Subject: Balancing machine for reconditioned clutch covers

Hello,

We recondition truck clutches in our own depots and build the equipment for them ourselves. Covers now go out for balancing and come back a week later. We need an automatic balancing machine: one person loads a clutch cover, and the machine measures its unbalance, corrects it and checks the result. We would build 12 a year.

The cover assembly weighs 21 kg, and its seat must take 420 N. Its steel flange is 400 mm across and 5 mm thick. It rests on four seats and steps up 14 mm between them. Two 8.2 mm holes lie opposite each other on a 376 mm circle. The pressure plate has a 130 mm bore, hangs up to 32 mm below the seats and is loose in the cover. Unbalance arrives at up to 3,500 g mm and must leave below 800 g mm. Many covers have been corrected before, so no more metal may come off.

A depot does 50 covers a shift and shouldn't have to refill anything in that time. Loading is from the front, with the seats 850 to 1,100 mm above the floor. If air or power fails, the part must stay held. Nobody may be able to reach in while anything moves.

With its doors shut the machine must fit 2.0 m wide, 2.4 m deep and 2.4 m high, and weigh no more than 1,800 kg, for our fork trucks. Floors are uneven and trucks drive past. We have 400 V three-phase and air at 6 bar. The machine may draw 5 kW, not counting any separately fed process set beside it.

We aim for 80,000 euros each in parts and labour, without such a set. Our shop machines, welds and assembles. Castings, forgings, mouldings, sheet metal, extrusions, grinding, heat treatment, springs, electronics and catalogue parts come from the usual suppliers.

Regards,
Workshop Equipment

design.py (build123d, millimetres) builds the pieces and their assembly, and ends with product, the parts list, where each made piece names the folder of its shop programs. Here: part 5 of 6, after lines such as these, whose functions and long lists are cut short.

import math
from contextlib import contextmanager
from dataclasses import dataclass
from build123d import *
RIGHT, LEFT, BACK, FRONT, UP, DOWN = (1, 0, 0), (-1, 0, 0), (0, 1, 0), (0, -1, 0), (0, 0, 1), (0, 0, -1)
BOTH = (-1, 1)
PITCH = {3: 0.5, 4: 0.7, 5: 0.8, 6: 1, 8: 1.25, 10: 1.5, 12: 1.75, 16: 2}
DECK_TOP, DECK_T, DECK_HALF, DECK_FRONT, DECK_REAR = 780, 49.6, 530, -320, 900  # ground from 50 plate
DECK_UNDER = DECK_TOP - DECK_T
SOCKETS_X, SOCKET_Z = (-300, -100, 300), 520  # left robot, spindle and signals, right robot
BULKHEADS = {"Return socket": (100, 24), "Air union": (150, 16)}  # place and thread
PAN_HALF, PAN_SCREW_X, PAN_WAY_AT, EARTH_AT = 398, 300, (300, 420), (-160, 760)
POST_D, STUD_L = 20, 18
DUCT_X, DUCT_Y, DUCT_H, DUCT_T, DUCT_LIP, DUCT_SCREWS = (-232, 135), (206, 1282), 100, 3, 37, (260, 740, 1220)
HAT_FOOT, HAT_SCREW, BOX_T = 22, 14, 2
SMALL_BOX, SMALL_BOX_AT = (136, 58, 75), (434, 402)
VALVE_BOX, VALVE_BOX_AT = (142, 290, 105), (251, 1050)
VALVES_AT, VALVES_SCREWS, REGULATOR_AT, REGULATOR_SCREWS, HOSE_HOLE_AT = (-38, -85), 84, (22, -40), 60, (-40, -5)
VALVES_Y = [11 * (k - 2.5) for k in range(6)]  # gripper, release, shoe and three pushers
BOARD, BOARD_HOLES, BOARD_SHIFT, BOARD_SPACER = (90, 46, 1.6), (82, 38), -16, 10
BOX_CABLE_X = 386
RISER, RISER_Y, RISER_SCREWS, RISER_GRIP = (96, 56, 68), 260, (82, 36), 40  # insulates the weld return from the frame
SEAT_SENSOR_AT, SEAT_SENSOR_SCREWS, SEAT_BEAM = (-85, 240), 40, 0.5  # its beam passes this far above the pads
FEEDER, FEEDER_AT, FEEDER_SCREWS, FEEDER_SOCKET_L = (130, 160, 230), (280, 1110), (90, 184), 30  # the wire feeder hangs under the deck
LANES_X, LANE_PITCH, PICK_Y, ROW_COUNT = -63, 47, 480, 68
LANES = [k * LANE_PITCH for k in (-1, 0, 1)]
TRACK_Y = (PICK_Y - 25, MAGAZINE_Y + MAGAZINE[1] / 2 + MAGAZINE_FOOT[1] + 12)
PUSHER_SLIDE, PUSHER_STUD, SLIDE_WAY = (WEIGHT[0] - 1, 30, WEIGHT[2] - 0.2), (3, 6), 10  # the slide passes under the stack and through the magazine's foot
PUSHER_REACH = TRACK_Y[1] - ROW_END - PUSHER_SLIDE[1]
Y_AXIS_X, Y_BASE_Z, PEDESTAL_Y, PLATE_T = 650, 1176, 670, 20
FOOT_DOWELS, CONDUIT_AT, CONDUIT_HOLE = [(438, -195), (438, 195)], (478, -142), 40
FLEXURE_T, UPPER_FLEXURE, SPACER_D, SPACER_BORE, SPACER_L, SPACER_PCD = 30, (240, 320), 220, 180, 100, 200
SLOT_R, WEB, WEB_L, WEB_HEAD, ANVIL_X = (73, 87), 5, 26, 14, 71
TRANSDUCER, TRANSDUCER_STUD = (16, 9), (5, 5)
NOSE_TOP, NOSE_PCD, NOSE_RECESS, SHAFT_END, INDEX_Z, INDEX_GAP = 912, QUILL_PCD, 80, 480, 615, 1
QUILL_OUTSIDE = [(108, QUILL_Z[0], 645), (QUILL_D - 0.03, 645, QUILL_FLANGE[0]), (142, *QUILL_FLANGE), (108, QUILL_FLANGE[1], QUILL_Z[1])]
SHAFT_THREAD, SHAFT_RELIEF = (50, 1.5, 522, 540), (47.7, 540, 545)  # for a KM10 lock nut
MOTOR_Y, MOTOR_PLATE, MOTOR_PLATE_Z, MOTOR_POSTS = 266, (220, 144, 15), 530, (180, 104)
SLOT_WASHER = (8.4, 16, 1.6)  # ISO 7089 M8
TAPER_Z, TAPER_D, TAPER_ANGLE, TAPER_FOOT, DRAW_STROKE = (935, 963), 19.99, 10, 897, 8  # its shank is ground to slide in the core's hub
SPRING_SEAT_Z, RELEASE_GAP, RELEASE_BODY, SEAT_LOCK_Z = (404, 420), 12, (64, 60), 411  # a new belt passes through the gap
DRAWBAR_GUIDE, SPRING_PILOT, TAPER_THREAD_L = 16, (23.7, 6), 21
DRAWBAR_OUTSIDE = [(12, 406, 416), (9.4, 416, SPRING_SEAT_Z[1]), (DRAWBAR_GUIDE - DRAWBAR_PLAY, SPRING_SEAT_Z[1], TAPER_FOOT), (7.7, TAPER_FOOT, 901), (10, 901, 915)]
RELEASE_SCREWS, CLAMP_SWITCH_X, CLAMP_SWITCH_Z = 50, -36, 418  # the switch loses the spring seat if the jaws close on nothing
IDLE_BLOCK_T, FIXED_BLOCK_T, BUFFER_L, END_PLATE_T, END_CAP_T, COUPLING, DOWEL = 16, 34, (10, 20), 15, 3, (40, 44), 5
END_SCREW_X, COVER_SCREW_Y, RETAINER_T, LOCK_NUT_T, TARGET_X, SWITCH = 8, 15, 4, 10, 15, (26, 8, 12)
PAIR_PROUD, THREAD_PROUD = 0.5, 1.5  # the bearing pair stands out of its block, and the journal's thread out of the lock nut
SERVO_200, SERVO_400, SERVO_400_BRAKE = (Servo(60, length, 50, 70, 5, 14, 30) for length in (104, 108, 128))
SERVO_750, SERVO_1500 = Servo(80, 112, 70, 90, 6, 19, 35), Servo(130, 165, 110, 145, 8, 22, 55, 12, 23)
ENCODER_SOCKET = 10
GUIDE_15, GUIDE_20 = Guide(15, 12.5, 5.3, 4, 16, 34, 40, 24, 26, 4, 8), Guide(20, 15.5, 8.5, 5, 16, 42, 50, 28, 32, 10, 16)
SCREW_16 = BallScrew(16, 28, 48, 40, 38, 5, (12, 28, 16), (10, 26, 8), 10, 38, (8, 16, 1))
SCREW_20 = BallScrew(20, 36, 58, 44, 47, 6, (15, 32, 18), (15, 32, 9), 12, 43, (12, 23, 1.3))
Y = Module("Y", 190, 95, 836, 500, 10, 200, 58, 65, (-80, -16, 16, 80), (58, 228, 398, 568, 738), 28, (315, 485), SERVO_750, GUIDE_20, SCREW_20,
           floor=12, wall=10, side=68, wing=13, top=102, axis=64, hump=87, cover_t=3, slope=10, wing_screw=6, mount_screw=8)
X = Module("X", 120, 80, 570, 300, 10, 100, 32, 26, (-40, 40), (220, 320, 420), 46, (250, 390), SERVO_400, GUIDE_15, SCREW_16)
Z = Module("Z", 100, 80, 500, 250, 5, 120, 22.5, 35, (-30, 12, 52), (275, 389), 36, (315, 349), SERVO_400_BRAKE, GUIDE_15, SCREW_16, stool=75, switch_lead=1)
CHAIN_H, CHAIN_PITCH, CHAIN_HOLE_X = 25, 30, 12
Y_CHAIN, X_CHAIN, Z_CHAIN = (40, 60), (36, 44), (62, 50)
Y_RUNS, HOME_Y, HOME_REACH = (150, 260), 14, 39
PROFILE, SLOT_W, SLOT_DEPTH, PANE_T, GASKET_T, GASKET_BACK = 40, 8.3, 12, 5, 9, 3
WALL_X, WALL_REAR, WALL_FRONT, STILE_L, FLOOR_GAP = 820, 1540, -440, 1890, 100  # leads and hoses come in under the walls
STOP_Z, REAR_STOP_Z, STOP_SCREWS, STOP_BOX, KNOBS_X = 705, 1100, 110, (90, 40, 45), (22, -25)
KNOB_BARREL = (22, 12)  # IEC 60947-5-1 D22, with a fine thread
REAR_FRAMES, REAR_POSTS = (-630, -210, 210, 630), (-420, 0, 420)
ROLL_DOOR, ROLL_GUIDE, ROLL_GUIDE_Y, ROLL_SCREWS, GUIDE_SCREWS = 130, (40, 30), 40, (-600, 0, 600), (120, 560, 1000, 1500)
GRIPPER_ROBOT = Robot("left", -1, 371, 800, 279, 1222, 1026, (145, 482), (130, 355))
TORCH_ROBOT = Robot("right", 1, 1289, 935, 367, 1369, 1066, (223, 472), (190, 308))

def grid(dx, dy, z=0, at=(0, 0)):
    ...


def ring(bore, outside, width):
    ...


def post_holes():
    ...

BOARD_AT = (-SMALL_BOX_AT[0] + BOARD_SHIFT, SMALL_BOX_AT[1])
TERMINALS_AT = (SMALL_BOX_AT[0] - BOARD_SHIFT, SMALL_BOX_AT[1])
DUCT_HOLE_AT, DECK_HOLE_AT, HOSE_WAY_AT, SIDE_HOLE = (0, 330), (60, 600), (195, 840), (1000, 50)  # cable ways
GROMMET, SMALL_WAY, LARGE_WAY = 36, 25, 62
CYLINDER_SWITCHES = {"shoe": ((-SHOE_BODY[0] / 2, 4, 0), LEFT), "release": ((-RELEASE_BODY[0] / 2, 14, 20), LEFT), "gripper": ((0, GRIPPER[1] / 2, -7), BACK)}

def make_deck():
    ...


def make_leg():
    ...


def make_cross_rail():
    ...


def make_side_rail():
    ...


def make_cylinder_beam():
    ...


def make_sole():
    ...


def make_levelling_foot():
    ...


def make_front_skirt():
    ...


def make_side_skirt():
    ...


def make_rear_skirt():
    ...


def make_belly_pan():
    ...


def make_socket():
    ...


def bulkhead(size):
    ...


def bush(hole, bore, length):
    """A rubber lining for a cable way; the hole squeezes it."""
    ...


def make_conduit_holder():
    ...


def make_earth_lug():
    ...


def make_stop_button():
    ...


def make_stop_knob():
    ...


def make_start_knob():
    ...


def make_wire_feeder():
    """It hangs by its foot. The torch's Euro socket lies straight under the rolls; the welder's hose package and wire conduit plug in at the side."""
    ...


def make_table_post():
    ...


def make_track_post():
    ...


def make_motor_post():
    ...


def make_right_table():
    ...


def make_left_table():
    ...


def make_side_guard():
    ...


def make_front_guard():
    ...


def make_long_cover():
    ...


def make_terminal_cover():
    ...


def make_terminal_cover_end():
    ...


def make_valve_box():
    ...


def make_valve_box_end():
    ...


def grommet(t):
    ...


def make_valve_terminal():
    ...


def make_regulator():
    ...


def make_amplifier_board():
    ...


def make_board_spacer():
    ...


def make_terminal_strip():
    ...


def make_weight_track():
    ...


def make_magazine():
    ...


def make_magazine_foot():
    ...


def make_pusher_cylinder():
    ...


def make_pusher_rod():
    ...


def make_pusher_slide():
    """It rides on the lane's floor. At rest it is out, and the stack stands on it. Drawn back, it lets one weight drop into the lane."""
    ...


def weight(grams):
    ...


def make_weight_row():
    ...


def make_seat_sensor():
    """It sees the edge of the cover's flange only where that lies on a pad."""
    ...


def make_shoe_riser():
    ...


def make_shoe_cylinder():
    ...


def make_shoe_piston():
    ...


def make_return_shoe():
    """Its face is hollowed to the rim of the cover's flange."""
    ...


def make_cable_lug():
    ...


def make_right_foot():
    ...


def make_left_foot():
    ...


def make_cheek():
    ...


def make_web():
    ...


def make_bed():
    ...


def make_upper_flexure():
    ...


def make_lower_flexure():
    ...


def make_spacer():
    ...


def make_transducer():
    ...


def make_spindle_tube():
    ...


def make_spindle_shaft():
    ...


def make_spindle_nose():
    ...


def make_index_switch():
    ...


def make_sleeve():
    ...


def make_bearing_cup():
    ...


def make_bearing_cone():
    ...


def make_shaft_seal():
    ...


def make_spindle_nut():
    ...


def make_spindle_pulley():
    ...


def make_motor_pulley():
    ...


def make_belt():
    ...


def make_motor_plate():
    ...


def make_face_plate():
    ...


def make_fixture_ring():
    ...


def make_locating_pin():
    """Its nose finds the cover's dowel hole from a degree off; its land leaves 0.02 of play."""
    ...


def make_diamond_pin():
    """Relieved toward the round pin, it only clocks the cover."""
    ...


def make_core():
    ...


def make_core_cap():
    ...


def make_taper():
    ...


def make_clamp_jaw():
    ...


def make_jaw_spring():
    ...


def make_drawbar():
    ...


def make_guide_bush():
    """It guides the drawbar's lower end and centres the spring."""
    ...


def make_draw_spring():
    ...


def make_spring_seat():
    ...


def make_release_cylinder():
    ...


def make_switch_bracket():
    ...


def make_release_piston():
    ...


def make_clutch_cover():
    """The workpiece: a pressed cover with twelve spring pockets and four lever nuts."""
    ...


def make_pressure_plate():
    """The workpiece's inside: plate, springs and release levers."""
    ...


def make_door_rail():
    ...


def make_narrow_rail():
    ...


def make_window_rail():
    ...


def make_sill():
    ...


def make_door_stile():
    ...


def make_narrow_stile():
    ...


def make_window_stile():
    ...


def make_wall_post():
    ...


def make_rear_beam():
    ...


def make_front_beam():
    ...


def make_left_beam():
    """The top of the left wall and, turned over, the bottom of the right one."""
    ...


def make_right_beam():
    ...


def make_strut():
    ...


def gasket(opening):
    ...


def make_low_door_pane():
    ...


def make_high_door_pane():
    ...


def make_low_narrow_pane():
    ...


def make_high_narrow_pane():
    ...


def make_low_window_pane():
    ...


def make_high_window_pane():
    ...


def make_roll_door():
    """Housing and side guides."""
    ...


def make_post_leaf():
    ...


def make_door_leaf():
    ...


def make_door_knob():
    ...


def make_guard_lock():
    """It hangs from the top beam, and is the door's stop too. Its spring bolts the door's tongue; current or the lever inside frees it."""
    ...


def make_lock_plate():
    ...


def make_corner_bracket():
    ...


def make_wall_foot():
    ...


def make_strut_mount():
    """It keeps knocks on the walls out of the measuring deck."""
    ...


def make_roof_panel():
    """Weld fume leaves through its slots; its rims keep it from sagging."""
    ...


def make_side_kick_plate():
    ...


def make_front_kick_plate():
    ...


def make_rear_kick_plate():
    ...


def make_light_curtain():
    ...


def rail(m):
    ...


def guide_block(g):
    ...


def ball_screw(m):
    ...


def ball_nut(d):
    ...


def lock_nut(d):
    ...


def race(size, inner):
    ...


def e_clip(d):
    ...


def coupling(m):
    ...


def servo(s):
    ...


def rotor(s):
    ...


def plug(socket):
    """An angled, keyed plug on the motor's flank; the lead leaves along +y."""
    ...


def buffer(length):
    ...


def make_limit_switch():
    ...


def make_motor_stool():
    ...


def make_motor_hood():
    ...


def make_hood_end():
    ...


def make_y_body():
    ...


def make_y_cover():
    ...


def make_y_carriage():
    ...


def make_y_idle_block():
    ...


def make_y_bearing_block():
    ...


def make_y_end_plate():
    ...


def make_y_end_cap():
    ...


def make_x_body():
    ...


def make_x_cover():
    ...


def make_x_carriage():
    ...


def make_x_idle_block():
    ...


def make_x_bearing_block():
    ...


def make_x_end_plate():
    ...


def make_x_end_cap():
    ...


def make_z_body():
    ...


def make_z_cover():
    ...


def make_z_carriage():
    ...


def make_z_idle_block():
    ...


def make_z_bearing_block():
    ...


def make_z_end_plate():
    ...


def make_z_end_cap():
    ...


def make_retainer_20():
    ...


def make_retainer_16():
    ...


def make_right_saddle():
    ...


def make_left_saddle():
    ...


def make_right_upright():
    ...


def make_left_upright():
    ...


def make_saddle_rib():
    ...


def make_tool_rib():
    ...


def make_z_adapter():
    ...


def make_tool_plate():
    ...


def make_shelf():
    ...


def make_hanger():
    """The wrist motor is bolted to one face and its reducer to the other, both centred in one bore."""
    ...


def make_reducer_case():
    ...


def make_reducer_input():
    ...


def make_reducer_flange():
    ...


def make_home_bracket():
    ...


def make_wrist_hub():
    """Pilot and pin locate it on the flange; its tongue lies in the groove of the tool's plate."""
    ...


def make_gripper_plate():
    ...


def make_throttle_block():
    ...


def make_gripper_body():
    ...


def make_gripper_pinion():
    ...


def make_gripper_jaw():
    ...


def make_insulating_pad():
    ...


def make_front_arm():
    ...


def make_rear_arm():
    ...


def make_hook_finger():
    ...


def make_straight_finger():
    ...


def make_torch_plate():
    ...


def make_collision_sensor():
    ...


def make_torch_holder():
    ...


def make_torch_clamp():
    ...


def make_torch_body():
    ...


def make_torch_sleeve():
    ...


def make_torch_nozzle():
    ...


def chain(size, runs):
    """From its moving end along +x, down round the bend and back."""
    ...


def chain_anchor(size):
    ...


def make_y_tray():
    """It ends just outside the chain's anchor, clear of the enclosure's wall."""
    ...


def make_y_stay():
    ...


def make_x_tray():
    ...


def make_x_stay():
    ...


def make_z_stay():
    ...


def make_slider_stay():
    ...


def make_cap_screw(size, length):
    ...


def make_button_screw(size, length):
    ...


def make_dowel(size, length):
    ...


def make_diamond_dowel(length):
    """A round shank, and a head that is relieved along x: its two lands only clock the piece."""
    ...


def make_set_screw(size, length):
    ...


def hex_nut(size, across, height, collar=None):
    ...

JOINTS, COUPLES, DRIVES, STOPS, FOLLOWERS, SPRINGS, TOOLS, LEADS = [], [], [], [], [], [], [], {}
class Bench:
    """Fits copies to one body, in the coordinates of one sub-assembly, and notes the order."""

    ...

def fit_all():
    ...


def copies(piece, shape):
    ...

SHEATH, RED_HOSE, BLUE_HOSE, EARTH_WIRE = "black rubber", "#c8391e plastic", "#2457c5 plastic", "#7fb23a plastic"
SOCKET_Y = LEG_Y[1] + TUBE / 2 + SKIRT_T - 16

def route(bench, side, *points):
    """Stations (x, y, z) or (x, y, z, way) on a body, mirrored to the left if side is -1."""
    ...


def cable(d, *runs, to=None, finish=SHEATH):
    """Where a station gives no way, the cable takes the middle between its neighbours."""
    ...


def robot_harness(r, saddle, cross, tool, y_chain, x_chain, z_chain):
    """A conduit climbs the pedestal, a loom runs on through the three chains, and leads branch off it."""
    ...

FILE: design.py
def base_harness():
    frame = Bench("frame")
    at = lambda *points: route(frame, 1, *points)
    socket = lambda x, z=0: at((x, SOCKET_Y, SOCKET_Z + z, FRONT))
    rise = lambda hole, dx, dy, way=UP: at(*[(hole[0] + dx, hole[1] + dy, z, way) for z in (DECK_UNDER - 5, DECK_TOP + 3)][::way[2]])
    signals, left_hole, right_hole = SOCKETS_X[1], (-BOX_CABLE_X, SMALL_BOX_AT[1]), (BOX_CABLE_X, SMALL_BOX_AT[1])
    lid = frame.at(Pos(*VALVE_BOX_AT, DECK_TOP + VALVE_BOX[2]))
    port = lambda i, j: route(lid, 1, (VALVES_AT[0] + 12 * i, VALVES_AT[1] + VALVES_Y[j], 74, UP))

    def to_board(dx, dy, x, y):
        return at((-370, 390 + dy, 670)) + rise(left_hole, dx, dy) + at(((BOARD_AT[0] + x - BOX_CABLE_X) / 2, BOARD_AT[1] + y, 832), (BOARD_AT[0] + x, BOARD_AT[1] + y, 798, DOWN))

    def to_strip(dx, dy, pole):
        return rise(right_hole, dx, dy) + at((420 + 4 * pole, right_hole[1] + dy, 838), (TERMINALS_AT[0] + 7.5 * pole, TERMINALS_AT[1], 808, DOWN))

    def into_valve_box(dy, dz):
        """From the long cover through both side holes and up through the lid."""
        x, y = (a + b for a, b in zip(VALVE_BOX_AT, HOSE_HOLE_AT))
        side = [(u, SIDE_HOLE[0] + dy, DECK_TOP + SIDE_HOLE[1] + dz, RIGHT) for u in (125, 186)]
        return at((70 - dy, 900, 830 + dz), *side, (x - dz, y + dy - 12, 845), (x - dz, y + dy, 876, UP), (x - dz, y + dy, 892, UP))

    def under_pan(dx, dy, way=1):
        """Along the floor from the front (1) or the rear (-1), and up into the base."""
        x, y = PAN_WAY_AT[0] + dx, PAN_WAY_AT[1] + dy
        return at((x, y - 250 * way, 4, (0, way, 0)), (x, y - 80 * way, 4, (0, way, 0)), (x, y, 85, UP), (x, y, 200, UP))

    def back(run):
        return [[body, point, way and [-c for c in way]] for body, point, way in reversed(run)]

    cables = [cable(d, socket(signals + x), at((110 + x, 520, 620), (75 + x, 390, z), (58, MOTOR_Y + 80, z)), to=f"spindle {lead}") for lead, d, x, z in (("power", 10, 14, 670), ("encoder", 6, 0, 697))]
    cables += [cable(3, at((75.5, 0, 787, DOWN), (78, 14, 700, DOWN), (78, 14, 645, DOWN), (50, 110, 615), (-200, 170, 620)), to_board(0, 5, -37, 7)),
               cable(3, at((75.5, 0, 657, DOWN), (76, 8, 630), (50, 110, 608), (-200, 170, 613)), to_board(0, -5, -37, -7)),
               cable(5, socket(signals - 28), at((-250, 560, 570)), to_board(5, 0, 38, 0)),
               cable(8, socket(signals + 28), at((150, 560, 560), (370, 410, 660)), to_strip(-4, 0, 4)),
               cable(3, at((-75.5, 0, INDEX_Z, LEFT), (-110, 50, 600), (0, 130, 590), (300, 250, 640)), to_strip(0, -7, 2)),
               cable(3, socket(signals - 20, -10), at((-130, 400, 460), (-115, 30, CLAMP_SWITCH_Z), (-71, 0, CLAMP_SWITCH_Z, RIGHT))),
               cable(3, socket(signals - 14, -10), at((-110, 400, 440), (-40, 90, 355)), to="release switch")]
    for s in BOTH:
        along_wall = route(frame, s, (870, -414, 935, DOWN), (864, -414, 840, DOWN), (867, -414, 70, DOWN), (800, -410, 8), (745, -380, 3), (600, -150, 3)) + under_pan(6 * s, 5) + at((375, 405, 620))
        hand = "left" if s < 0 else "right"
        cables.append(cable(4, [LEADS[f"{hand} curtain"]], along_wall, to_strip(4 + 2 * s, 4 - 2 * s, s - 3)))
        from_stop = route(frame, s, (864, -422, 720, DOWN), (867, -422, 70, DOWN), (798, -420, 8), (738, -386, 3), (592, -154, 3))
        cables.append(cable(5, [LEADS[f"{hand} stop"]], from_stop, under_pan(10 * s, -2), at((110 + 8 * s, 660, 470)), back(socket(signals + 14 + 6 * s, -10))))
    cables.append(cable(5, [LEADS["rear stop"]], at((0, 1584, 1100, DOWN), (0, 1587, 70, DOWN), (20, 1500, 3)), under_pan(-4, 11, -1), at((90, 660, 470)), back(socket(signals + 28, -10))))
    locks = [LEADS[door] for door in ("left door", *[f"rear door {k + 1}" for k in range(len(REAR_FRAMES))], "right door")]
    for a, b in zip(locks, locks[1:]):  # from lock to lock along the top beams
        ends = [Vector(*lock[1]) - Vector(*lock[2]) * 22 for lock in (a, b)]
        way = (ends[1] - ends[0]).normalized()
        cables.append(cable(5, back([a]), at((*(ends[0] + way * 22), tuple(way)), (*(ends[1] - way * 22), tuple(way))), [b]))
    down_wall = at((773, 1215, 2050, FRONT), (814, 1140, 1980, DOWN), (814, 1140, 70, DOWN), (740, 1080, 3), (380, 1000, 3))
    cables.append(cable(5, back(locks[-1:]), down_wall, under_pan(4, 11, -1), at((130, 660, 470)), back(socket(signals + 34, -10))))
    for k, (last, end) in enumerate(((at((-30, 310, 950)), [LEADS["shoe switch"]]), (at((-60, 300, 935)), at((SEAT_SENSOR_AT[0], SEAT_SENSOR_AT[1] + 12.5, 946, FRONT))))):
        under_cover = at((30, 540, 815 - 4 * k), (-6, 400, 815 - 4 * k), (-11, 334 - 5 * k, 872, UP), (-11, 334 - 5 * k, 900, UP))
        cables.append(cable(3, socket(signals - 8 + 6 * k, 10), at((10 + 6 * k, 680, 590)), rise(DECK_HOLE_AT, -16, -4 * k), under_cover, last, end))
    for k, lane in enumerate(LANES):
        x, y = LANES_X + lane, TRACK_Y[1] - 6 + 5 * k
        to_pusher = at((196, 990 + 11 * k, 972), (166 - 5 * k, 1060, 880), (166 - 5 * k, 1270, 800), (70, y, 890), (5, y, 938, LEFT), (x + 20, y + 2, 938, LEFT), (x, TRACK_Y[1] + 38, 900, DOWN), (x, TRACK_Y[1] + 38, 852, DOWN))
        cables.append(cable(4, port(-1, 3 + k), to_pusher[:5] + to_pusher[5 + (lane > 0):], finish=RED_HOSE))
        to_rod_side = at((198, 996 + 11 * k, 980), (160 - 5 * k, 1064, 890, (0, 0.6, -0.8)), (160 - 5 * k, 1270, 812, BACK), (60, y, 866, LEFT), (x + 50, y, 872, LEFT), (x, TRACK_Y[1] + 12, 852, DOWN))
        cables.append(cable(4, port(1, 3 + k), to_rod_side, finish=BLUE_HOSE))
    door_lead = at((810, -355, FLOOR_GAP + STILE_L + PROFILE - ROLL_DOOR, DOWN), (810, -355, 70, DOWN), (770, -300, 4), (600, -130, 4))
    cables += [cable(6, door_lead, under_pan(0, -6), at((100, 660, 480)), back(socket(signals, -10))),
               cable(5, socket(signals - 36, 10), at((EARTH_AT[0], 830, 590), (EARTH_AT[0], 820, 700), (EARTH_AT[0], EARTH_AT[1] + 22, DECK_UNDER - 3, FRONT)), finish=EARTH_WIRE),
               cable(8, socket(BULKHEADS["Air union"][0]), at((120, 680, 580)), rise(DECK_HOLE_AT, 10, 8), into_valve_box(5, 0), route(lid, 1, (-10, 25, 45), (22, 10, 30), (22, -18, 25, FRONT)), finish=BLUE_HOSE),
               cable(8, route(lid, 1, (44, -40, 20, RIGHT), (66, -75, 18), (30, -100, 15), (-11, -100, 15, LEFT)), finish=BLUE_HOSE),
               cable(6, socket(signals - 14), at((0, 680, 580)), rise(DECK_HOLE_AT, -8, 10), into_valve_box(-6, 0), route(lid, 1, (-46, -28, 26), (-52, -50, 16, FRONT))),
               cable(12, socket(BULKHEADS["Return socket"][0]), at((85, 680, 570)), rise(DECK_HOLE_AT, 0, -8), at((45, 540, 825), (8, 400, 825), (0, 338, 872, UP), (0, 338, 900, UP), (40, 285, 956, FRONT)), to="return"),
               # The torch lead hangs in one loop, which gives its slack; no bend is under R120, for the wire's liner
               cable(16, [LEADS["feeder"]], at((*FEEDER_AT, 290, DOWN), (448, FEEDER_AT[1], 122, RIGHT), (616, FEEDER_AT[1], 290, UP), (616, FEEDER_AT[1], 770, UP), (541, 1058, 924, (-0.7, -0.49, 0.52))),
                     route(Bench("right x carriage"), 1, (372, 935, 1052, (-0.68, -0.51, 0.52))), route(Bench("right z carriage"), 1, (294, 804, 1124, (-0.04, -0.96, 0.26))), to="torch")]
    for e in BOTH:
        to_shoe = at((36 + 8 * e, 620, 850), (22 + 6 * e, 450, 845), (8 * e, 380, 835), (8 * e, 322, 872, UP), (8 * e, 322, 930, UP), (8 * e, RISER_Y + RISER[1] / 2, 961, FRONT))
        cables.append(cable(4, port(e, 2), route(lid, 1, (-39 + 8 * e, -45, 118), (-40 - 6 * e, -8, 70)), back(into_valve_box(-1, 6 * e)), to_shoe, finish=RED_HOSE))
    to_conduit = lambda k: at((60, 770, 640 + 8 * k), (-250, 720, 560 + 8 * k), (-370, 660, 540))
    hoses = ((-1, 0, BLUE_HOSE, to_conduit(0)), (1, 0, RED_HOSE, to_conduit(1)), (-1, 1, RED_HOSE, at((210, 700, 480), (60, 250, 370), (0, RELEASE_BODY[0] / 2, 345, FRONT))))
    for k, (i, j, colour, onward) in enumerate(hoses):
        cables.append(cable(6, port(i, j), at((178, 925, 1050 - 12 * k), (148 + 4 * k, 895 + 7 * k, 980), (165 + 4 * k, 865 + 7 * k, 870)), rise(HOSE_WAY_AT, -10, 7 * k - 7, DOWN), onward, finish=colour))
    return cables


def harness(robots):
    return base_harness() + [c for r, benches in zip((GRIPPER_ROBOT, TORCH_ROBOT), robots) for c in robot_harness(r, **benches)]

# ---------------------------------------------------------------- the list of pieces

def made(folder, material, finish, **more):
    return {"folder": folder, "material": material, "finish": finish, **more}


def bought(name, finish, grams, material="steel", **more):
    return {"bought": name, "finish": finish, "material": material, "grams": grams, **more}


def thread(size, points, way, length, male=False, pitch=None):
    return [{"male": male, "d": size, "pitch": pitch or PITCH[size], "from": list(p), "to": [a + length * v for a, v in zip(p, way)]} for p in points]


def journal_thread(m):
    return thread(m.drive.fixed[0], [(0, 0, m.bearing_end - 2)], UP, 2 + LOCK_NUT_T + THREAD_PROUD, True, 1)


def preload_thread(edge):
    return thread(12, [(edge, 0, FLEXURE_T / 2)], LEFT, edge - SLOT_R[1])


def switch_thread(cylinder):
    at, out = CYLINDER_SWITCHES[cylinder]
    return thread(3, [at], out, -7)


def chain_threads(size):
    return thread(4, grid(0, size[0] - 10, CHAIN_H / 2, (CHAIN_HOLE_X, 0)), DOWN, CHAIN_H)


S235, S355, DC01, C45, CRMO = "mild steel S235", "structural steel S355", "steel DC01", "steel C45", "alloy steel 42CrMo4"
PLATE_ALU, PROFILE_ALU, SHEET_ALU = "aluminium 6061-T6", "aluminium 6063-T6", "aluminium 5052-H32"
WHITE, YELLOW, BLUE, GREY = "#dcdedb paint", "#d9a514 paint", "#1445b4 paint", "#56626e paint"
SILVER, BLACK, OXIDE = "#cfd2d8 anodised aluminium", "#24252a anodised", "blackened steel"
PAPERED, TINTED = "#b79a5c plastic", "#a8802c clear"
STOP = "control station for 40 profile: two-channel emergency stop and start button, 24 V 3 A"
HINGE = "hinge for slot 8 profile, with a stop at 90 degrees"
PUSHER = "pin air cylinder 10 x 15, double-acting, rod end M3"
SHOE_CYLINDER = "guided air cylinder 20 x 20"
ROLLER_BEARING = "tapered roller bearing 30210"
RELEASE_CYLINDER = "compact air cylinder 50 x 20, single-acting"
SPINDLE_MOTOR = "high-inertia AC servo motor 1.5 kW 400 V, 7.2 N m, 3000 rpm at most, 33 kg cm2, with encoder"  # it sees 24 times its own inertia
Y_MOTOR = "AC servo motor 750 W 200 V, 2.4 N m, with absolute encoder"
X_MOTOR = "AC servo motor 400 W 200 V, 1.27 N m, with absolute encoder"
Z_MOTOR = "AC servo motor 400 W 200 V, 1.27 N m, with 24 V brake and absolute encoder"
WRIST_MOTOR = "AC servo motor 200 W 200 V, 0.64 N m, with 24 V brake and absolute encoder"
RAIL_20 = "linear guide EG20, rail and short blocks"
RAIL_15 = "linear guide EG15, rail and short blocks"
Y_SCREW = "ball screw 20 x 10 with flange nut, ends machined"
X_SCREW = "ball screw 16 x 10 with flange nut, ends machined"
Z_SCREW = "ball screw 16 x 5 with flange nut, ends machined"
PAIR_7002 = "angular contact bearing pair 7002 DF"
SEALED_6002 = "sealed deep groove ball bearing 6002-2RS"
PAIR_7001 = "angular contact bearing pair 7001 DF"
SEALED_6000 = "sealed deep groove ball bearing 6000-2RS"
REDUCER = "planetary reducer 20:1 with sealed flange bearing and clamp hub"
AIR_GRIPPER = "rack and pinion parallel gripper with long ball-guided jaws, air cylinder 12, stroke 10"
TORCH = "robot MAG torch 350 A, bent neck"
WORKPIECE = "clutch cover assembly, the workpiece"

if __name__ == "__main__":
    robots = fit_all()
    assembly = Compound(children=[
        *copies("Deck", make_deck()),  # Deck
        *copies("Leg", make_leg()),  # Leg
        *copies("Cross rail", make_cross_rail()),  # Cross rail
        *copies("Side rail", make_side_rail()),  # Side rail
        *copies("Cylinder beam", make_cylinder_beam()),  # Cylinder beam
        *copies("Sole", make_sole()),  # Sole
        *copies("Right foot", make_right_foot()),  # Right foot
        *copies("Left foot", make_left_foot()),  # Left foot
        *copies("Cheek", make_cheek()),  # Cheek
        *copies("Web", make_web()),  # Web
        *copies("Bed", make_bed()),  # Bed
        *copies("Belly pan", make_belly_pan()),  # Belly pan
        *copies("Front skirt", make_front_skirt()),  # Front skirt
        *copies("Side skirt", make_side_skirt()),  # Side skirt
        *copies("Rear skirt", make_rear_skirt()),  # Rear skirt
        *copies("Right table", make_right_table()),  # Right table
        *copies("Left table", make_left_table()),  # Left table
        *copies("Front guard", make_front_guard()),  # Front guard
        *copies("Long cover", make_long_cover()),  # Long cover
        *copies("Terminal cover", make_terminal_cover()),  # Terminal cover
        *copies("Terminal cover end", make_terminal_cover_end()),  # Terminal cover end
        *copies("Valve box", make_valve_box()),  # Valve box
        *copies("Valve box end", make_valve_box_end()),  # Valve box end
        *copies("Side guard", make_side_guard()),  # Side guard
        *copies("Table post", make_table_post()),  # Table post
        *copies("Motor post", make_motor_post()),  # Motor post
        *copies("Levelling foot", make_levelling_foot()),  # Levelling foot
        *copies("Socket", make_socket()),  # Socket
        *copies("Return socket", bulkhead(BULKHEADS["Return socket"][1])),  # Return socket
        *copies("Return socket nut", hex_nut(24, 30, 6)),  # Return socket nut
        *copies("Air union", bulkhead(BULKHEADS["Air union"][1])),  # Air union
        *copies("Air union nut", hex_nut(16, 22, 6)),  # Air union nut
        *copies("Small bush", bush(SMALL_WAY, 20, 50)),  # Small bush
        *copies("Large bush", bush(LARGE_WAY, 55, 50)),  # Large bush
        *copies("Conduit bush", bush(CONDUIT_HOLE, 33, PLATE_T)),  # Conduit bush
        *copies("Conduit holder", make_conduit_holder()),  # Conduit holder
        *copies("Earth lug", make_earth_lug()),  # Earth lug
        *copies("Stop button", make_stop_button()),  # Stop button
        *copies("Stop knob", make_stop_knob()),  # Stop knob
        *copies("Start knob", make_start_knob()),  # Start knob
        *copies("Wire feeder", make_wire_feeder()),  # Wire feeder
        *copies("Thin grommet", grommet(BOX_T)),  # Thin grommet
        *copies("Thick grommet", grommet(DUCT_T)),  # Thick grommet
        *copies("Valve terminal", make_valve_terminal()),  # Valve terminal
        *copies("Regulator", make_regulator()),  # Regulator
        *copies("Amplifier board", make_amplifier_board()),  # Amplifier board
        *copies("Board spacer", make_board_spacer()),  # Board spacer
        *copies("Terminal strip", make_terminal_strip()),  # Terminal strip
        *copies("Weight track", make_weight_track()),  # Weight track
        *copies("Track post", make_track_post()),  # Track post
        *copies("Magazine", make_magazine()),  # Magazine
        *copies("Magazine foot", make_magazine_foot()),  # Magazine foot
        *copies("Pusher cylinder", make_pusher_cylinder()),  # Pusher cylinder
        *copies("Pusher rod", make_pusher_rod()),  # Pusher rod
        *copies("Pusher slide", make_pusher_slide()),  # Pusher slide
        *copies("Weight 6 g", weight(6)),  # Weight 6 g
        *copies("Weight 9 g", weight(9)),  # Weight 9 g
        *copies("Weight 12 g", weight(12)),  # Weight 12 g
        *copies("Weight row", make_weight_row()),  # Weight row
        *copies("Seat sensor", make_seat_sensor()),  # Seat sensor
        *copies("Cylinder switch", make_limit_switch()),  # Cylinder switch
        *copies("Shoe riser", make_shoe_riser()),  # Shoe riser
        *copies("Shoe cylinder", make_shoe_cylinder()),  # Shoe cylinder
        *copies("Shoe piston", make_shoe_piston()),  # Shoe piston
        *copies("Return shoe", make_return_shoe()),  # Return shoe
        *copies("Cable lug", make_cable_lug()),  # Cable lug
        *copies("Upper flexure", make_upper_flexure()),  # Upper flexure
        *copies("Lower flexure", make_lower_flexure()),  # Lower flexure
        *copies("Spacer", make_spacer()),  # Spacer
        *copies("Motor plate", make_motor_plate()),  # Motor plate
        *copies("Spindle tube", make_spindle_tube()),  # Spindle tube
        *copies("Spindle nose", make_spindle_nose()),  # Spindle nose
        *copies("Sleeve", make_sleeve()),  # Sleeve
        *copies("Spindle shaft", make_spindle_shaft()),  # Spindle shaft
        *copies("Bearing cup", make_bearing_cup()),  # Bearing cup
        *copies("Bearing cone", make_bearing_cone()),  # Bearing cone
        *copies("Shaft seal", make_shaft_seal()),  # Shaft seal
        *copies("Spindle nut", make_spindle_nut()),  # Spindle nut
        *copies("Transducer", make_transducer()),  # Transducer
        *copies("Index switch", make_index_switch()),  # Index switch
        *copies("Spindle pulley", make_spindle_pulley()),  # Spindle pulley
        *copies("Motor pulley", make_motor_pulley()),  # Motor pulley
        *copies("Belt", make_belt()),  # Belt
        *copies("Face plate", make_face_plate()),  # Face plate
        *copies("Fixture ring", make_fixture_ring()),  # Fixture ring
        *copies("Locating pin", make_locating_pin()),  # Locating pin
        *copies("Diamond pin", make_diamond_pin()),  # Diamond pin
        *copies("Core", make_core()),  # Core
        *copies("Core cap", make_core_cap()),  # Core cap
        *copies("Clamp jaw", make_clamp_jaw()),  # Clamp jaw
        *copies("Taper", make_taper()),  # Taper
        *copies("Drawbar", make_drawbar()),  # Drawbar
        *copies("Guide bush", make_guide_bush()),  # Guide bush
        *copies("Switch bracket", make_switch_bracket()),  # Switch bracket
        *copies("Spring seat", make_spring_seat()),  # Spring seat
        *copies("Draw spring", make_draw_spring()),  # Draw spring
        *copies("Jaw spring", make_jaw_spring()),  # Jaw spring
        *copies("Release cylinder", make_release_cylinder()),  # Release cylinder
        *copies("Release piston", make_release_piston()),  # Release piston
        *copies("Spindle motor", servo(SERVO_1500)),  # Spindle motor
        *copies("Spindle motor rotor", rotor(SERVO_1500)),  # Spindle motor rotor
        *copies("Y motor", servo(SERVO_750)),  # Y motor
        *copies("Y motor rotor", rotor(SERVO_750)),  # Y motor rotor
        *copies("X motor", servo(SERVO_400)),  # X motor
        *copies("X motor rotor", rotor(SERVO_400)),  # X motor rotor
        *copies("Z motor", servo(SERVO_400_BRAKE)),  # Z motor
        *copies("Z motor rotor", rotor(SERVO_400_BRAKE)),  # Z motor rotor
        *copies("Wrist motor", servo(SERVO_200)),  # Wrist motor
        *copies("Wrist motor rotor", rotor(SERVO_200)),  # Wrist motor rotor
        *copies("Motor plug", plug(SERVO_750.power)),  # Motor plug
        *copies("Encoder plug", plug(ENCODER_SOCKET)),  # Encoder plug
        *copies("Spindle plug", plug(SERVO_1500.power)),  # Spindle plug
        *copies("Y body", make_y_body()),  # Y body
        *copies("Y cover", make_y_cover()),  # Y cover
        *copies("Y carriage", make_y_carriage()),  # Y carriage
        *copies("Y idle block", make_y_idle_block()),  # Y idle block
        *copies("Y bearing block", make_y_bearing_block()),  # Y bearing block
        *copies("Y end plate", make_y_end_plate()),  # Y end plate
        *copies("Y end cap", make_y_end_cap()),  # Y end cap
        *copies("Y rail", rail(Y)),  # Y rail
        *copies("Y ball screw", ball_screw(Y)),  # Y ball screw
        *copies("Y ball nut", ball_nut(Y.drive)),  # Y ball nut
        *copies("X body", make_x_body()),  # X body
        *copies("X cover", make_x_cover()),  # X cover
        *copies("X carriage", make_x_carriage()),  # X carriage
        *copies("X idle block", make_x_idle_block()),  # X idle block
        *copies("X bearing block", make_x_bearing_block()),  # X bearing block
        *copies("X end plate", make_x_end_plate()),  # X end plate
        *copies("X end cap", make_x_end_cap()),  # X end cap
        *copies("X rail", rail(X)),  # X rail
        *copies("X ball screw", ball_screw(X)),  # X ball screw
        *copies("X ball nut", ball_nut(X.drive)),  # X ball nut
        *copies("Z body", make_z_body()),  # Z body
        *copies("Z cover", make_z_cover()),  # Z cover
        *copies("Z carriage", make_z_carriage()),  # Z carriage
        *copies("Z idle block", make_z_idle_block()),  # Z idle block
        *copies("Z bearing block", make_z_bearing_block()),  # Z bearing block
        *copies("Z end plate", make_z_end_plate()),  # Z end plate
        *copies("Z end cap", make_z_end_cap()),  # Z end cap
        *copies("Z rail", rail(Z)),  # Z rail
        *copies("Z ball screw", ball_screw(Z)),  # Z ball screw
        *copies("Z ball nut", ball_nut(Z.drive)),  # Z ball nut

        *copies("Guide block 20", guide_block(GUIDE_20)),  # Guide block 20
        *copies("Guide block 15", guide_block(GUIDE_15)),  # Guide block 15
        *copies("Floating outer 20", race(SCREW_20.floating, False)),  # Floating outer 20
        *copies("Floating inner 20", race(SCREW_20.floating, True)),  # Floating inner 20
        *copies("Thrust outer 20", race(SCREW_20.fixed, False)),  # Thrust outer 20
        *copies("Thrust inner 20", race(SCREW_20.fixed, True)),  # Thrust inner 20
        *copies("E clip 20", e_clip(SCREW_20)),  # E clip 20
        *copies("Retainer 20", make_retainer_20()),  # Retainer 20
        *copies("Lock nut 20", lock_nut(SCREW_20)),  # Lock nut 20
        *copies("Coupling 20", coupling(Y)),  # Coupling 20
        *copies("Floating outer 16", race(SCREW_16.floating, False)),  # Floating outer 16
        *copies("Floating inner 16", race(SCREW_16.floating, True)),  # Floating inner 16
        *copies("Thrust outer 16", race(SCREW_16.fixed, False)),  # Thrust outer 16
        *copies("Thrust inner 16", race(SCREW_16.fixed, True)),  # Thrust inner 16
        *copies("E clip 16", e_clip(SCREW_16)),  # E clip 16
        *copies("Retainer 16", make_retainer_16()),  # Retainer 16
        *copies("Lock nut 16", lock_nut(SCREW_16)),  # Lock nut 16
        *copies("Coupling 16", coupling(X)),  # Coupling 16
        *copies("Short buffer", buffer(BUFFER_L[0])),  # Short buffer
        *copies("Long buffer", buffer(BUFFER_L[1])),  # Long buffer
        *copies("Limit switch", make_limit_switch()),  # Limit switch
        *copies("Motor hood", make_motor_hood()),  # Motor hood
        *copies("Hood end", make_hood_end()),  # Hood end
        *copies("Right saddle", make_right_saddle()),  # Right saddle
        *copies("Left saddle", make_left_saddle()),  # Left saddle
        *copies("Right upright", make_right_upright()),  # Right upright
        *copies("Left upright", make_left_upright()),  # Left upright
        *copies("Saddle rib", make_saddle_rib()),  # Saddle rib
        *copies("Z adapter", make_z_adapter()),  # Z adapter
        *copies("Torch plate", make_torch_plate()),  # Torch plate
        *copies("Motor stool", make_motor_stool()),  # Motor stool
        *copies("Tool plate", make_tool_plate()),  # Tool plate
        *copies("Shelf", make_shelf()),  # Shelf
        *copies("Tool rib", make_tool_rib()),  # Tool rib
        *copies("Hanger", make_hanger()),  # Hanger
        *copies("Wrist hub", make_wrist_hub()),  # Wrist hub
        *copies("Gripper plate", make_gripper_plate()),  # Gripper plate
        *copies("Front arm", make_front_arm()),  # Front arm
        *copies("Rear arm", make_rear_arm()),  # Rear arm
        *copies("Torch holder", make_torch_holder()),  # Torch holder
        *copies("Torch clamp", make_torch_clamp()),  # Torch clamp
        *copies("Home bracket", make_home_bracket()),  # Home bracket
        *copies("Reducer case", make_reducer_case()),  # Reducer case
        *copies("Reducer input", make_reducer_input()),  # Reducer input
        *copies("Reducer flange", make_reducer_flange()),  # Reducer flange
        *copies("Gripper body", make_gripper_body()),  # Gripper body
        *copies("Gripper jaw", make_gripper_jaw()),  # Gripper jaw
        *copies("Gripper pinion", make_gripper_pinion()),  # Gripper pinion
        *copies("Throttle block", make_throttle_block()),  # Throttle block
        *copies("Insulating pad", make_insulating_pad()),  # Insulating pad
        *copies("Hook finger", make_hook_finger()),  # Hook finger
        *copies("Straight finger", make_straight_finger()),  # Straight finger
        *copies("Collision sensor", make_collision_sensor()),  # Collision sensor
        *copies("Torch body", make_torch_body()),  # Torch body
        *copies("Torch sleeve", make_torch_sleeve()),  # Torch sleeve
        *copies("Torch nozzle", make_torch_nozzle()),  # Torch nozzle
        *copies("Y tray", make_y_tray()),  # Y tray
        *copies("Y stay", make_y_stay()),  # Y stay
        *copies("X tray", make_x_tray()),  # X tray
        *copies("X stay", make_x_stay()),  # X stay
        *copies("Z stay", make_z_stay()),  # Z stay
        *copies("Slider stay", make_slider_stay()),  # Slider stay
        *copies("Y chain", chain(Y_CHAIN, Y_RUNS)),  # Y chain
        *copies("Y chain anchor", chain_anchor(Y_CHAIN)),  # Y chain anchor
        *copies("Left X chain", chain(X_CHAIN, GRIPPER_ROBOT.x_runs)),  # Left X chain
        *copies("Right X chain", chain(X_CHAIN, TORCH_ROBOT.x_runs)),  # Right X chain
        *copies("X chain anchor", chain_anchor(X_CHAIN)),  # X chain anchor
        *copies("Left Z chain", chain(Z_CHAIN, GRIPPER_ROBOT.z_runs)),  # Left Z chain
        *copies("Right Z chain", chain(Z_CHAIN, TORCH_ROBOT.z_runs)),  # Right Z chain
        *copies("Z chain anchor", chain_anchor(Z_CHAIN)),  # Z chain anchor
        *copies("Door stile", make_door_stile()),  # Door stile
        *copies("Narrow stile", make_narrow_stile()),  # Narrow stile
        *copies("Window stile", make_window_stile()),  # Window stile
        *copies("Door rail", make_door_rail()),  # Door rail
        *copies("Narrow rail", make_narrow_rail()),  # Narrow rail
        *copies("Window rail", make_window_rail()),  # Window rail
        *copies("Sill", make_sill()),  # Sill
        *copies("Wall post", make_wall_post()),  # Wall post
        *copies("Rear beam", make_rear_beam()),  # Rear beam
        *copies("Left beam", make_left_beam()),  # Left beam
        *copies("Right beam", make_right_beam()),  # Right beam
        *copies("Front beam", make_front_beam()),  # Front beam
        *copies("Strut", make_strut()),  # Strut
        *copies("Low door pane", make_low_door_pane()),  # Low door pane
        *copies("High door pane", make_high_door_pane()),  # High door pane
        *copies("Low narrow pane", make_low_narrow_pane()),  # Low narrow pane
        *copies("High narrow pane", make_high_narrow_pane()),  # High narrow pane
        *copies("Low window pane", make_low_window_pane()),  # Low window pane
        *copies("High window pane", make_high_window_pane()),  # High window pane
        *copies("Low door gasket", gasket("Low door")),  # Low door gasket
        *copies("High door gasket", gasket("High door")),  # High door gasket
        *copies("Low narrow gasket", gasket("Low narrow")),  # Low narrow gasket
        *copies("High narrow gasket", gasket("High narrow")),  # High narrow gasket
        *copies("Low window gasket", gasket("Low window")),  # Low window gasket
        *copies("High window gasket", gasket("High window")),  # High window gasket
        *copies("Roll door", make_roll_door()),  # Roll door
        *copies("Light curtain", make_light_curtain()),  # Light curtain
        *copies("Post leaf", make_post_leaf()),  # Post leaf
        *copies("Door leaf", make_door_leaf()),  # Door leaf
        *copies("Door knob", make_door_knob()),  # Door knob
        *copies("Guard lock", make_guard_lock()),  # Guard lock
        *copies("Lock plate", make_lock_plate()),  # Lock plate
        *copies("Corner bracket", make_corner_bracket()),  # Corner bracket
        *copies("Wall foot", make_wall_foot()),  # Wall foot
        *copies("Strut mount", make_strut_mount()),  # Strut mount
        *copies("Roof panel", make_roof_panel()),  # Roof panel
        *copies("Side kick plate", make_side_kick_plate()),  # Side kick plate
        *copies("Front kick plate", make_front_kick_plate()),  # Front kick plate
        *copies("Rear kick plate", make_rear_kick_plate()),  # Rear kick plate
        *copies("End cap screw", make_button_screw(3, 8)),  # End cap screw
        *copies("Thin nut M16", hex_nut(16, 24, 8)),  # Thin nut M16
        *copies("Thin nut M12", hex_nut(12, 18, 6)),  # Thin nut M12
        *copies("Thin nut M12x1", hex_nut(12, 18, 6)),  # Thin nut M12x1
        *copies("Nut M8", hex_nut(8, 13, 6.8)),  # Nut M8
        *copies("Nut M5", hex_nut(5, 8, 4.7)),  # Nut M5
        *copies("Nut M3", hex_nut(3, 5.5, 2.4)),  # Nut M3
        *copies("Lock nut M4", hex_nut(4, 7, 3.2, (6.2, 3.2, 5))),  # Lock nut M4
        *copies("Washer M5", ring(5.3, 10, 1)),  # Washer M5
        *copies("Washer M8", ring(*SLOT_WASHER)),  # Washer M8
        *copies("Set screw M8x16", make_set_screw(8, 16)),  # Set screw M8x16
        *copies("Set screw M6x12", make_set_screw(6, 12)),  # Set screw M6x12
        *copies("Weld nut M4", hex_nut(4, 9, 3.5, (5.8, -0.6, 0))),  # Weld nut M4
        *copies("Clutch cover", make_clutch_cover()),  # Clutch cover
        *copies("Pressure plate", make_pressure_plate()),  # Pressure plate
        *copies("Button screw M3x8", make_button_screw(3, 8)),  # Button screw M3x8
        *copies("Button screw M4x8", make_button_screw(4, 8)),  # Button screw M4x8
        *copies("Button screw M4x10", make_button_screw(4, 10)),  # Button screw M4x10
        *copies("Button screw M4x12", make_button_screw(4, 12)),  # Button screw M4x12
        *copies("Button screw M5x10", make_button_screw(5, 10)),  # Button screw M5x10
        *copies("Button screw M6x12", make_button_screw(6, 12)),  # Button screw M6x12
        *copies("Button screw M6x20", make_button_screw(6, 20)),  # Button screw M6x20
        *copies("Button screw M8x25", make_button_screw(8, 25)),  # Button screw M8x25
        *copies("Button screw M8x35", make_button_screw(8, 35)),  # Button screw M8x35
        *copies("Button screw M8x45", make_button_screw(8, 45)),  # Button screw M8x45
        *copies("Button screw M8x55", make_button_screw(8, 55)),  # Button screw M8x55
        *copies("Button screw M10x40", make_button_screw(10, 40)),  # Button screw M10x40
        *copies("Cap screw M3x10", make_cap_screw(3, 10)),  # Cap screw M3x10
        *copies("Cap screw M3x12", make_cap_screw(3, 12)),  # Cap screw M3x12
        *copies("Cap screw M4x8", make_cap_screw(4, 8)),  # Cap screw M4x8
        *copies("Cap screw M4x12", make_cap_screw(4, 12)),  # Cap screw M4x12
        *copies("Cap screw M4x16", make_cap_screw(4, 16)),  # Cap screw M4x16
        *copies("Cap screw M4x20", make_cap_screw(4, 20)),  # Cap screw M4x20
        *copies("Cap screw M4x25", make_cap_screw(4, 25)),  # Cap screw M4x25
        *copies("Cap screw M4x30", make_cap_screw(4, 30)),  # Cap screw M4x30
        *copies("Cap screw M4x35", make_cap_screw(4, 35)),  # Cap screw M4x35
        *copies("Cap screw M4x50", make_cap_screw(4, 50)),  # Cap screw M4x50
        *copies("Cap screw M5x12", make_cap_screw(5, 12)),  # Cap screw M5x12
        *copies("Cap screw M5x16", make_cap_screw(5, 16)),  # Cap screw M5x16
        *copies("Cap screw M5x20", make_cap_screw(5, 20)),  # Cap screw M5x20
        *copies("Cap screw M5x25", make_cap_screw(5, 25)),  # Cap screw M5x25
        *copies("Cap screw M6x20", make_cap_screw(6, 20)),  # Cap screw M6x20
        *copies("Cap screw M6x25", make_cap_screw(6, 25)),  # Cap screw M6x25
        *copies("Cap screw M6x60", make_cap_screw(6, 60)),  # Cap screw M6x60
        *copies("Cap screw M6x70", make_cap_screw(6, 70)),  # Cap screw M6x70
        *copies("Cap screw M8x25", make_cap_screw(8, 25)),  # Cap screw M8x25
        *copies("Cap screw M8x30", make_cap_screw(8, 30)),  # Cap screw M8x30
        *copies("Cap screw M8x45", make_cap_screw(8, 45)),  # Cap screw M8x45
        *copies("Cap screw M8x60", make_cap_screw(8, 60)),  # Cap screw M8x60
        *copies("Cap screw M12x40", make_cap_screw(12, 40)),  # Cap screw M12x40
        *copies("Cap screw M12x50", make_cap_screw(12, 50)),  # Cap screw M12x50
        *copies("Dowel 5x12", make_dowel(5, 12)),  # Dowel 5x12
        *copies("Dowel 5x16", make_dowel(5, 16)),  # Dowel 5x16
        *copies("Dowel 8x20", make_dowel(8, 20)),  # Dowel 8x20
        *copies("Dowel 8x40", make_dowel(8, 40)),  # Dowel 8x40
        *copies("Dowel 10x40", make_dowel(10, 40)),  # Dowel 10x40
        *copies("Diamond dowel 5x12", make_diamond_dowel(12)),  # Diamond dowel 5x12
        *copies("Diamond dowel 5x16", make_diamond_dowel(16)),  # Diamond dowel 5x16
    ])

    product = {
        "name": "Automatic clutch cover balancer with two cantilever robots",
        "yearly": 12,
        "pieces": {
            "Deck": made("deck", S235, WHITE, threads=thread(10, post_holes(), DOWN, 22) + thread(10, grid(*MOTOR_POSTS, 0, (0, MOTOR_Y)), UP, 22)),
            "Leg": made("leg", S235, WHITE),
            "Cross rail": made("cross_rail", S235, WHITE),
            "Side rail": made("side_rail", S235, WHITE),
            "Cylinder beam": made("cylinder_beam", S235, WHITE),
            "Sole": made("sole", S235, WHITE),
            "Right foot": made("right_foot", S235, WHITE),
            "Left foot": made("left_foot", S235, WHITE),
            "Cheek": made("cheek", S235, WHITE),
            "Web": made("web", S235, WHITE),
            "Bed": made("bed", S235, WHITE),
            "Belly pan": made("belly_pan", DC01, WHITE),
            "Front skirt": made("front_skirt", DC01, WHITE),
            "Side skirt": made("side_skirt", DC01, WHITE),
            "Rear skirt": made("rear_skirt", DC01, WHITE),
            "Right table": made("right_table", DC01, WHITE),
            "Left table": made("left_table", DC01, WHITE),
            "Front guard": made("front_guard", DC01, WHITE),
            "Long cover": made("long_cover", DC01, WHITE),
            "Terminal cover": made("terminal_cover", DC01, WHITE),
            "Terminal cover end": made("terminal_cover_end", DC01, WHITE),
            "Valve box": made("valve_box", DC01, WHITE),
            "Valve box end": made("valve_box_end", DC01, WHITE),
            "Side guard": made("side_guard", DC01, YELLOW),
            "Table post": made("table_post", S235, "zinc steel", threads=thread(10, [(0, 0, -4)], DOWN, STUD_L - 4, True)),
            "Motor post": made("motor_post", S235, "zinc steel", threads=thread(10, [(0, 0, -4)], DOWN, STUD_L - 4, True)),
            "Levelling foot": bought("levelling foot M16 x 80, base 100", "zinc steel", 900, threads=thread(16, [(0, 0, 30)], UP, 70, True)),
            "Socket": bought("heavy-duty panel socket, size 16B, coded, with inserts for power and signals", "grey paint", 220, "aluminium"),
            "Return socket": bought("insulated weld panel socket 35-50, 400 A", "brass", 110, "brass", threads=thread(24, [(0, 0, 0)], DOWN, 16, True, 1.5)),
            "Return socket nut": bought("bulkhead nut M24 x 1.5", "brass", 12, "brass", threads=thread(24, [(0, 0, 0)], UP, 6, pitch=1.5)),
            "Air union": bought("bulkhead union for 8 mm air hose", "brass", 30, "brass", threads=thread(16, [(0, 0, 0)], DOWN, 16, True, 1.5)),
            "Air union nut": bought("bulkhead nut M16 x 1.5", "brass", 8, "brass", threads=thread(16, [(0, 0, 0)], UP, 6, pitch=1.5)),
            "Small bush": bought("rubber cable bush, hole 25", "black rubber", 10, "rubber EPDM"),
            "Large bush": bought("rubber cable bush, hole 62", "black rubber", 45, "rubber EPDM"),
            "Conduit bush": bought("rubber cable bush, hole 40", "black rubber", 12, "rubber EPDM"),
            "Conduit holder": bought("snap holder for conduit 32", "black plastic", 18, "PA6"),
            "Earth lug": bought("earth ring terminal 6 mm2, M6", "copper", 2, "copper"),
            "Stop button": bought(STOP, "yellow plastic", 130, "PC", threads=thread(KNOB_BARREL[0], [(x, 0, STOP_BOX[2]) for x in KNOBS_X], DOWN, KNOB_BARREL[1] + 2, pitch=1)),
            "Stop knob": bought(STOP, "red plastic", 20, "PC", threads=thread(KNOB_BARREL[0], [(0, 0, 0)], DOWN, KNOB_BARREL[1], True, 1)),
            "Start knob": bought(STOP, "green plastic", 10, "PC", threads=thread(KNOB_BARREL[0], [(0, 0, 0)], DOWN, KNOB_BARREL[1], True, 1)),
            "Wire feeder": bought("four-roll wire feeder 350 A with gas valve, Euro torch socket and insulating foot", "#9a1c34 paint", 5600, "aluminium"),
            "Thin grommet": bought("snap-in grommet, hole 36, sheet 2", "black rubber", 4, "rubber EPDM"),
            "Thick grommet": bought("snap-in grommet, hole 36, sheet 3", "black rubber", 4, "rubber EPDM"),
            "Valve terminal": bought("valve terminal, six solenoid valves 24 V 1 W", "aluminium", 520, "aluminium"),
            "Regulator": bought("air regulator G1/4 with pressure switch 24 V", "aluminium", 300, "aluminium"),
            "Amplifier board": made("amplifier_board", "FR4", "green plastic"),
            "Board spacer": bought("hex spacer M3 x 10, male-female", "brass", 2, "brass", threads=thread(3, [(0, 0, 0)], DOWN, 6, True) + thread(3, [(0, 0, BOARD_SPACER)], DOWN, 8)),
            "Terminal strip": bought("terminal strip, 9 poles, 2.5 mm2", "grey plastic", 70, "PA6"),
            "Weight track": made("weight_track", PLATE_ALU, "#6b6d70 anodised"),
            "Track post": made("track_post", S235, "zinc steel", threads=thread(10, [(0, 0, -4)], DOWN, STUD_L - 4, True)),
            "Magazine": made("magazine", PROFILE_ALU, "#eceef4 anodised aluminium"),
            "Magazine foot": made("magazine_foot", PLATE_ALU, BLACK),
            "Pusher cylinder": bought(PUSHER, "aluminium", 32, "aluminium"),
            "Pusher rod": bought(PUSHER, "steel", 8, threads=thread(PUSHER_STUD[0], [(0, -PUSHER_REACH, 0)], FRONT, PUSHER_STUD[1], True)),
            "Pusher slide": made("pusher_slide", "phosphor bronze", "bronze"),
            "Weight 6 g": bought("balance weight 6 g", "steel", 6, prop=True),
            "Weight 9 g": bought("balance weight 9 g", "steel", 9, prop=True),
            "Weight 12 g": bought("balance weight 12 g", "steel", 12, prop=True),
            "Weight row": bought("row of 68 balance weights", "steel", 612, prop=True),
            "Seat sensor": bought("laser distance sensor on its stand, 24 V", "black plastic", 90, "aluminium"),
            "Cylinder switch": bought("magnetic piston sensor, two points, 24 V", "black plastic", 8, "PBT-GF30"),
            "Shoe riser": made("shoe_riser", "phenolic laminate", "#c4bd7c plastic"),
            "Shoe cylinder": bought(SHOE_CYLINDER, "aluminium", 220, "aluminium", threads=switch_thread("shoe")),
            "Shoe piston": bought(SHOE_CYLINDER, "steel", 150),
            "Return shoe": made("return_shoe", "copper", "copper"),
            "Cable lug": bought("cable lug 50 mm2, M6", "copper", 25, "copper"),
            "Upper flexure": made("upper_flexure", S355, OXIDE, threads=preload_thread(UPPER_FLEXURE[0] / 2)),
            "Lower flexure": made("lower_flexure", S355, OXIDE, threads=preload_thread(SPACER_D / 2)),
            "Spacer": made("spacer", S235, OXIDE),
            "Motor plate": made("motor_plate", S235, OXIDE),
            "Spindle tube": made("spindle_tube", C45, OXIDE, threads=thread(12, [(-QUILL_OUTSIDE[0][0] / 2, 0, INDEX_Z)], RIGHT, 14, pitch=1)),
            "Spindle nose": made("spindle_nose", C45, OXIDE),
            "Sleeve": made("sleeve", C45, OXIDE),
            "Spindle shaft": made("spindle_shaft", CRMO, OXIDE, threads=thread(SHAFT_THREAD[0], [(0, 0, SHAFT_THREAD[2])], UP, SHAFT_THREAD[3] - SHAFT_THREAD[2], True, SHAFT_THREAD[1])),
            "Bearing cup": bought(ROLLER_BEARING, "steel", 190),
            "Bearing cone": bought(ROLLER_BEARING, "steel", 360),
            "Shaft seal": bought("radial shaft seal 60 x 90 x 10", "black rubber", 35, "rubber NBR"),
            "Spindle nut": bought("self-locking shaft nut M50 x 1.5", "steel", 140, threads=thread(SHAFT_THREAD[0], [(0, 0, 0)], DOWN, 11, pitch=SHAFT_THREAD[1])),
            "Transducer": bought("piezo force transducer 5 kN with M5 stud", "stainless steel", 18, threads=thread(TRANSDUCER_STUD[0], [(0, 0, 0)], DOWN, TRANSDUCER_STUD[1], True)),
            "Index switch": bought("inductive proximity sensor M12 x 1, range 2 mm, 24 V", "nickel", 30, "brass", threads=thread(12, [(0, 0, 0)], UP, 50, True, 1)),
            "Spindle pulley": bought("toothed pulley 80-8M with taper clamp bush, bore 40", OXIDE, 4400),
            "Motor pulley": bought("toothed pulley 22-8M with taper clamp bush, bore 22", OXIDE, 550),
            "Belt": bought("toothed belt 960-8M-25", "black rubber", 130, "rubber CR"),
            "Face plate": made("face_plate", S355, OXIDE),
            "Fixture ring": made("fixture_ring", S355, OXIDE),
            "Locating pin": bought("hardened locating pin 8.18, round, taper nose, shank 6 m6", "steel", 5),
            "Diamond pin": bought("hardened locating pin 8.18, diamond, taper nose, shank 6 m6", "steel", 5),
            "Core": made("core", C45, OXIDE),
            "Core cap": made("core_cap", C45, OXIDE),
            "Clamp jaw": made("clamp_jaw", C45, OXIDE),
            "Taper": made("taper", C45, "steel", threads=thread(10, [(0, 0, TAPER_FOOT)], UP, TAPER_THREAD_L)),
            "Drawbar": made("drawbar", C45, OXIDE, threads=[t for d, a, b in DRAWBAR_OUTSIDE[::4] for t in thread(d, [(0, 0, a)], UP, b - a, True)]),
            "Guide bush": made("guide_bush", "phosphor bronze", "bronze"),
            "Switch bracket": made("switch_bracket", DC01, "zinc steel"),
            "Spring seat": made("spring_seat", C45, OXIDE, threads=thread(12, [(0, 0, SPRING_SEAT_Z[0])], UP, SPRING_SEAT_Z[1] - SPRING_SEAT_Z[0])),
            "Draw spring": made("draw_spring", "spring steel", "steel"),
            "Jaw spring": made("jaw_spring", "spring steel", "steel"),
            "Release cylinder": bought(RELEASE_CYLINDER, "aluminium", 420, "aluminium", threads=switch_thread("release")),
            "Release piston": bought(RELEASE_CYLINDER, "steel", 180),
            "Spindle motor": bought(SPINDLE_MOTOR, "#1c1d22 paint", 5900, "aluminium"),
            "Spindle motor rotor": bought(SPINDLE_MOTOR, "steel", 1900),
            "Y motor": bought(Y_MOTOR, "#1c1d22 paint", 1750, "aluminium"),
            "Y motor rotor": bought(Y_MOTOR, "steel", 600),
            "X motor": bought(X_MOTOR, "#1c1d22 paint", 950, "aluminium"),
            "X motor rotor": bought(X_MOTOR, "steel", 300),
            "Z motor": bought(Z_MOTOR, "#1c1d22 paint", 1300, "aluminium"),
            "Z motor rotor": bought(Z_MOTOR, "steel", 350),
            "Wrist motor": bought(WRIST_MOTOR, "#1c1d22 paint", 1000, "aluminium"),
            "Wrist motor rotor": bought(WRIST_MOTOR, "steel", 250),
            "Motor plug": bought("angled servo power plug with brake pins, keyed, 630 V 16 A", "nickel", 22, "zinc"),
            "Encoder plug": bought("angled encoder plug, 9 pins, keyed, 50 V 1 A", "nickel", 15, "zinc"),
            "Spindle plug": bought("angled servo power plug, size 23, keyed, 630 V 28 A", "nickel", 90, "zinc"),
            "Y body": made("y_body", PROFILE_ALU, SILVER),
            "Y cover": made("y_cover", PROFILE_ALU, SILVER),
            "Y carriage": made("y_carriage", PLATE_ALU, SILVER),
            "Y idle block": made("y_idle_block", PLATE_ALU, SILVER),
            "Y bearing block": made("y_bearing_block", PLATE_ALU, SILVER),
            "Y end plate": made("y_end_plate", PLATE_ALU, SILVER),
            "Y end cap": made("y_end_cap", SHEET_ALU, BLUE),
            "Y rail": bought(RAIL_20, "steel", 1500),
            "Y ball screw": bought(Y_SCREW, "steel", 1850, threads=journal_thread(Y)),
            "Y ball nut": bought(Y_SCREW, "steel", 300),
            "X body": made("x_body", PROFILE_ALU, SILVER),
            "X cover": made("x_cover", PROFILE_ALU, SILVER),
            "X carriage": made("x_carriage", PLATE_ALU, SILVER),
            "X idle block": made("x_idle_block", PLATE_ALU, SILVER),
            "X bearing block": made("x_bearing_block", PLATE_ALU, SILVER),
            "X end plate": made("x_end_plate", PLATE_ALU, SILVER),
            "X end cap": made("x_end_cap", SHEET_ALU, BLUE),
            "X rail": bought(RAIL_15, "steel", 530),
            "X ball screw": bought(X_SCREW, "steel", 700, threads=journal_thread(X)),
            "X ball nut": bought(X_SCREW, "steel", 180),
            "Z body": made("z_body", PROFILE_ALU, SILVER),
            "Z cover": made("z_cover", PROFILE_ALU, SILVER),
            "Z carriage": made("z_carriage", PLATE_ALU, SILVER),
            "Z idle block": made("z_idle_block", PLATE_ALU, SILVER),
            "Z bearing block": made("z_bearing_block", PLATE_ALU, SILVER),
            "Z end plate": made("z_end_plate", PLATE_ALU, SILVER),
            "Z end cap": made("z_end_cap", SHEET_ALU, BLUE),
            "Z rail": bought(RAIL_15, "steel", 490),
            "Z ball screw": bought(Z_SCREW, "steel", 680, threads=journal_thread(Z)),
            "Z ball nut": bought(Z_SCREW, "steel", 180),
            "Guide block 20": bought(RAIL_20, "steel", 150, threads=thread(GUIDE_20.screw, grid(0, GUIDE_20.holes, GUIDE_20.height), DOWN, GUIDE_20.screw + 3)),
            "Guide block 15": bought(RAIL_15, "steel", 90, threads=thread(GUIDE_15.screw, grid(0, GUIDE_15.holes, GUIDE_15.height), DOWN, GUIDE_15.screw + 3)),
            "Floating outer 20": bought(SEALED_6002, "steel", 19),
            "Floating inner 20": bought(SEALED_6002, "steel", 11),
            "Thrust outer 20": bought(PAIR_7002, "steel", 40),
            "Thrust inner 20": bought(PAIR_7002, "steel", 20),
            "E clip 20": {"bought": "DIN6799 12"},
            "Retainer 20": made("retainer_20", S355, "zinc steel"),
            "Lock nut 20": bought("bearing lock nut M15 x 1", OXIDE, 15, threads=thread(15, [(0, 0, 0)], UP, LOCK_NUT_T, pitch=1)),
            "Coupling 20": bought("disc coupling with clamp hubs, bores 12 and 19", "aluminium", 120, "aluminium"),
            "Floating outer 16": bought(SEALED_6000, "steel", 12),
            "Floating inner 16": bought(SEALED_6000, "steel", 7),
